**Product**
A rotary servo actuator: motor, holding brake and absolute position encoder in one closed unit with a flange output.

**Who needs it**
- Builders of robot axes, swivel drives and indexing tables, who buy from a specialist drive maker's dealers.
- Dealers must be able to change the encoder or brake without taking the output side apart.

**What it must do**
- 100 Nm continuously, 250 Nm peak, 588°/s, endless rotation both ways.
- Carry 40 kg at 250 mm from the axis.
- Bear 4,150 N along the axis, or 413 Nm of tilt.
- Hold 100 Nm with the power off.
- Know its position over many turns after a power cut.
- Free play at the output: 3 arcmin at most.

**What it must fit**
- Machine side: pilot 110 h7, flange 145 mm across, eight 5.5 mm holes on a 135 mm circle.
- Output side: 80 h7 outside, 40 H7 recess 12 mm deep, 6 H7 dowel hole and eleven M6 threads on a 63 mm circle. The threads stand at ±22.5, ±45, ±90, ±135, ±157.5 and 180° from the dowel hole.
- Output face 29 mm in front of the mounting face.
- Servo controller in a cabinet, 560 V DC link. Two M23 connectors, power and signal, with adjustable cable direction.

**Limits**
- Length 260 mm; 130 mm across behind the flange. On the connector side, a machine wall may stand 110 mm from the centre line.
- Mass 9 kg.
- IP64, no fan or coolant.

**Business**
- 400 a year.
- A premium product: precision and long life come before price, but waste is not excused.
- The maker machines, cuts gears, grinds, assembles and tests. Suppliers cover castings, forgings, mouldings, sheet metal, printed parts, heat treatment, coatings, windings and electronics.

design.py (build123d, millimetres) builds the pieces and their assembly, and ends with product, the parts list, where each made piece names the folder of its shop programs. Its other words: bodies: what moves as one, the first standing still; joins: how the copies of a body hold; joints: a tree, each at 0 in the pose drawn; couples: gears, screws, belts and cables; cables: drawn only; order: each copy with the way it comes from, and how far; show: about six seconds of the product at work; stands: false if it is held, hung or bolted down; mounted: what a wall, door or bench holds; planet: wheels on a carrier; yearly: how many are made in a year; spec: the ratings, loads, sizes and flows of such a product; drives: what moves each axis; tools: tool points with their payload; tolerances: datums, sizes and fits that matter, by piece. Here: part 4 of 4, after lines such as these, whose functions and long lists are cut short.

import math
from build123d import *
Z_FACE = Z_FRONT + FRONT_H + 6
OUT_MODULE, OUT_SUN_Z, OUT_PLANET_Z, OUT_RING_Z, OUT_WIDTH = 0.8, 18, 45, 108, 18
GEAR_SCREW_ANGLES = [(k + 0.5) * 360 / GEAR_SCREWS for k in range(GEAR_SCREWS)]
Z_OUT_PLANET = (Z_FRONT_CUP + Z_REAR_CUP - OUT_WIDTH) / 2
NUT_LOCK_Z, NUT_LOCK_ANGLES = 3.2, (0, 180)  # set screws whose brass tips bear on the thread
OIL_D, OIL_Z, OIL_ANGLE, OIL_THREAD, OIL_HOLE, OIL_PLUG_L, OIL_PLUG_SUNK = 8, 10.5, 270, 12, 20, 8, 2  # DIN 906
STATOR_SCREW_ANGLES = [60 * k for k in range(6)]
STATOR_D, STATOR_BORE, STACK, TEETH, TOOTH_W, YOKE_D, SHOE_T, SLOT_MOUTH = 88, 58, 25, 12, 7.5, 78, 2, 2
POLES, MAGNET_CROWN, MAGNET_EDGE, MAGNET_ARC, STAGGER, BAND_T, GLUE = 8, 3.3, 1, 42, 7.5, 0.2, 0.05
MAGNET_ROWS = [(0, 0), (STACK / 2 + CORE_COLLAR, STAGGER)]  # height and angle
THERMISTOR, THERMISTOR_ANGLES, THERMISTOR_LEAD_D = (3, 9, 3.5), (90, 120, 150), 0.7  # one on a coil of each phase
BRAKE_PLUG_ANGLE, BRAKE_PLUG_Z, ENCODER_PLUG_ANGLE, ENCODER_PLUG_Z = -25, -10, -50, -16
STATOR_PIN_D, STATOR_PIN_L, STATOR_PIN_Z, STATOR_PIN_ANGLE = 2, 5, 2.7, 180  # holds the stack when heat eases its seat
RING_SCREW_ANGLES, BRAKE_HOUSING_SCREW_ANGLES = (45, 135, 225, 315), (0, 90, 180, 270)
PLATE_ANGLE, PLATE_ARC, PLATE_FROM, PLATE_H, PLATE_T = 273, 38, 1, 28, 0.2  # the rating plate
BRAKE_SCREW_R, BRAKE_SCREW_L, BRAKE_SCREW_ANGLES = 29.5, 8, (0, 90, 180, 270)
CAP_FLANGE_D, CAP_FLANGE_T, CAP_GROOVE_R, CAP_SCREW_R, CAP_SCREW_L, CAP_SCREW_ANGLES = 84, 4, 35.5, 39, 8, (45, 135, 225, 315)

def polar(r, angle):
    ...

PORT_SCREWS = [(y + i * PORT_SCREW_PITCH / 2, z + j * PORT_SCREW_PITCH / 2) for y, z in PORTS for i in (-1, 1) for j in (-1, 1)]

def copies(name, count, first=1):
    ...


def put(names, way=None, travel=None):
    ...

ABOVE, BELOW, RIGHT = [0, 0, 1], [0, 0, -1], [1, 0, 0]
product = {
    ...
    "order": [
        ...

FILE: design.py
        put("Ring gear-1"), put("Gear O-ring-1", ABOVE, 10), put(copies("Gear dowel", 2), ABOVE, 15), put("Clocking pin-1", BELOW, 10),
        put("Front housing-1", ABOVE, 15), put("Output bearing cup-1", ABOVE, 25), put("Output bearing cup-2", BELOW, 20),
        put("@carrier", ABOVE, 75), put("Output bearing cone-2", BELOW, 30), put("Lock nut-1", BELOW, 15),
        *[put([f"Nut set screw-{k}", f"Nut set screw tip-{k}"], [*polar(1, angle), 0], 25) for k, angle in enumerate(NUT_LOCK_ANGLES, 1)],
        put("Output seal-1", ABOVE, 15),
        {"group": "cover", "steps": [put("Gear cover-1"), put("Input seal-1", ABOVE, 30), put("Gear O-ring-2", ABOVE, 10)]},
        put("@cover", BELOW, 20), put(copies("Gear screw", len(GEAR_SCREW_ANGLES)), BELOW, 60),
        {"group": "board", "steps": [put("Connection board-1"), put("Phase header-1", BELOW, 10), put("Sensor socket-1", BELOW, 10)]},
        {"group": "stator", "steps": [put(["Stator stack-1", *copies("Coil", TEETH)]), put("@board", BELOW, 10),
                                      *[put(f"Thermistor-{k}", [*polar(1, angle), 0], 15) for k, angle in enumerate(THERMISTOR_ANGLES, 1)]]},
        {"group": "stator housing", "steps": [put("Stator housing-1"), put("@stator", BELOW, 33), put("Stator pin-1", [*polar(1, STATOR_PIN_ANGLE), 0], 20),
                                              put("Clocking pin-2", ABOVE, 10), put("Clocking pin-3", BELOW, 20), put("Neck O-ring-1", ABOVE, 10), put("Stator O-ring-1", BELOW, 20)]},
        put("@stator housing", BELOW, 10), put(copies("Stator housing screw", len(STATOR_SCREW_ANGLES)), BELOW, 55), put("Wave washer-1", BELOW, 50),
        # The magnets are bonded before they are magnetised, and the finished rotor is balanced to G 2.5 with putty in the core's holes
        {"group": "rotor", "steps": [
            put("Motor shaft-1"), put("Pinion-1", ABOVE, 20), put("Rotor core-1", BELOW, 110),
            *[put(f"Magnet-{row * POLES + k + 1}", [*polar(1, angle + k * 360 / POLES), 0], 10) for row, (_, angle) in enumerate(MAGNET_ROWS) for k in range(POLES)],
            put("Magnet band-1", BELOW, 110),  # wound on wet and cured
            put(["Rotor bearing outer-1", "Rotor bearing inner-1"], ABOVE, 35)]},
        {"group": "connector ring", "steps": [
            put("Connector ring-1"), put(copies("Cable bush", 2), ABOVE, 35), put("Earth lug-1", ABOVE, 30), put("Earth washer-1", ABOVE, 30), put("Earth screw-1", ABOVE, 35),
            put("Clocking pin-4", BELOW, 10), put(copies("Port sleeve", 2), RIGHT, 15), put(copies("Port O-ring", 2), RIGHT, 10),
            # A receptacle goes on whole with its leads, and its elbow is swivelled to free each screw; here base and elbow go on in turn
            put(copies("Receptacle base", 2), RIGHT, 10), put(copies("Receptacle screw", len(PORT_SCREWS)), RIGHT, 25),
            put(["Power elbow-1", "Power sleeve-1", "Power insert-1"], RIGHT, 10), put(["Signal elbow-1", "Signal sleeve-1", "Signal insert-1"], RIGHT, 10),
            put(["Rotor bearing outer-2", "Rotor bearing inner-2"], BELOW, 25),
            put("@rotor", ABOVE, 95),  # pressed by its shaft's free end, while a sleeve backs the bearing's inner ring
            put("Rotor circlip-1", BELOW, 65), put("Brake body-1", BELOW, 65), put(copies("Brake screw", len(BRAKE_SCREW_ANGLES)), BELOW, 35),
            put("Cable guide-1", BELOW, 20), put("Guide screw-1", BELOW, 40)]},
        put("@connector ring", BELOW, 90), put(copies("Connector ring screw", len(RING_SCREW_ANGLES)), BELOW, 50), put("Rear O-ring-1", BELOW, 60),
        put("Phase plug-1", BELOW, 20), put("Sensor plug-1", BELOW, 20), put("Brake plug-1", [*polar(1, BRAKE_PLUG_ANGLE), 0], 10),
        put("Brake shim-1", BELOW, 35), put("Brake key-1", RIGHT, 10), put("Brake armature-1", BELOW, 35), put("Brake nut-1", BELOW, 25),
        put("Brake housing-1", BELOW, 65), put(copies("Brake housing screw", len(BRAKE_HOUSING_SCREW_ANGLES)), BELOW, 60),
        put(["Encoder body-1", "Encoder spring plate-1", "Encoder hub-1"], BELOW, 15), put("Encoder centre screw-1", BELOW, 35), put(copies("Encoder screw", 2), BELOW, 45),
        put("Encoder plug-1", [*polar(1, ENCODER_PLUG_ANGLE), 0], 10),
        put("Cap O-ring-1", BELOW, 45), put("Encoder cap-1", BELOW, 45), put(copies("Cap screw", len(CAP_SCREW_ANGLES)), BELOW, 55),
        put("Protective cap-1", [0, -1, 0], 20), put("Oil plug-1", [*polar(1, OIL_ANGLE), 0], 20), put("Rating plate-1", [*polar(1, PLATE_ANGLE), 0], 10),
    ],
    "show": [{"move": {"output": 90}, "seconds": 1.2}, {"move": {"output": 180}, "seconds": 1.2}, {"move": {"output": 360}, "seconds": 1.6}, {"move": {"output": 0}, "seconds": 2}],
    "stands": False,
    "mounted": ["Front housing-1"],
    # volts: the controller's DC link, not the mains
    "spec": {"grams": 8200, "volts": 560, "ip": 64, "size": [None, None, Z_FACE], "mates": [["Output carrier-1", "PCD 63"], ["Front housing-1", "PCD 135"]],
             "loads": [{"joint": "output", "newton_metres": 250}, {"on": "Output carrier-1", "newtons": 4150, "way": BELOW, "at": [0, 0, Z_FACE]},
                       {"on": "Output carrier-1", "newtons": 4130, "way": RIGHT, "at": [0, 0, Z_OUT_PLANET + OUT_WIDTH / 2 + 100]}]},  # 413 N m of tilt
}
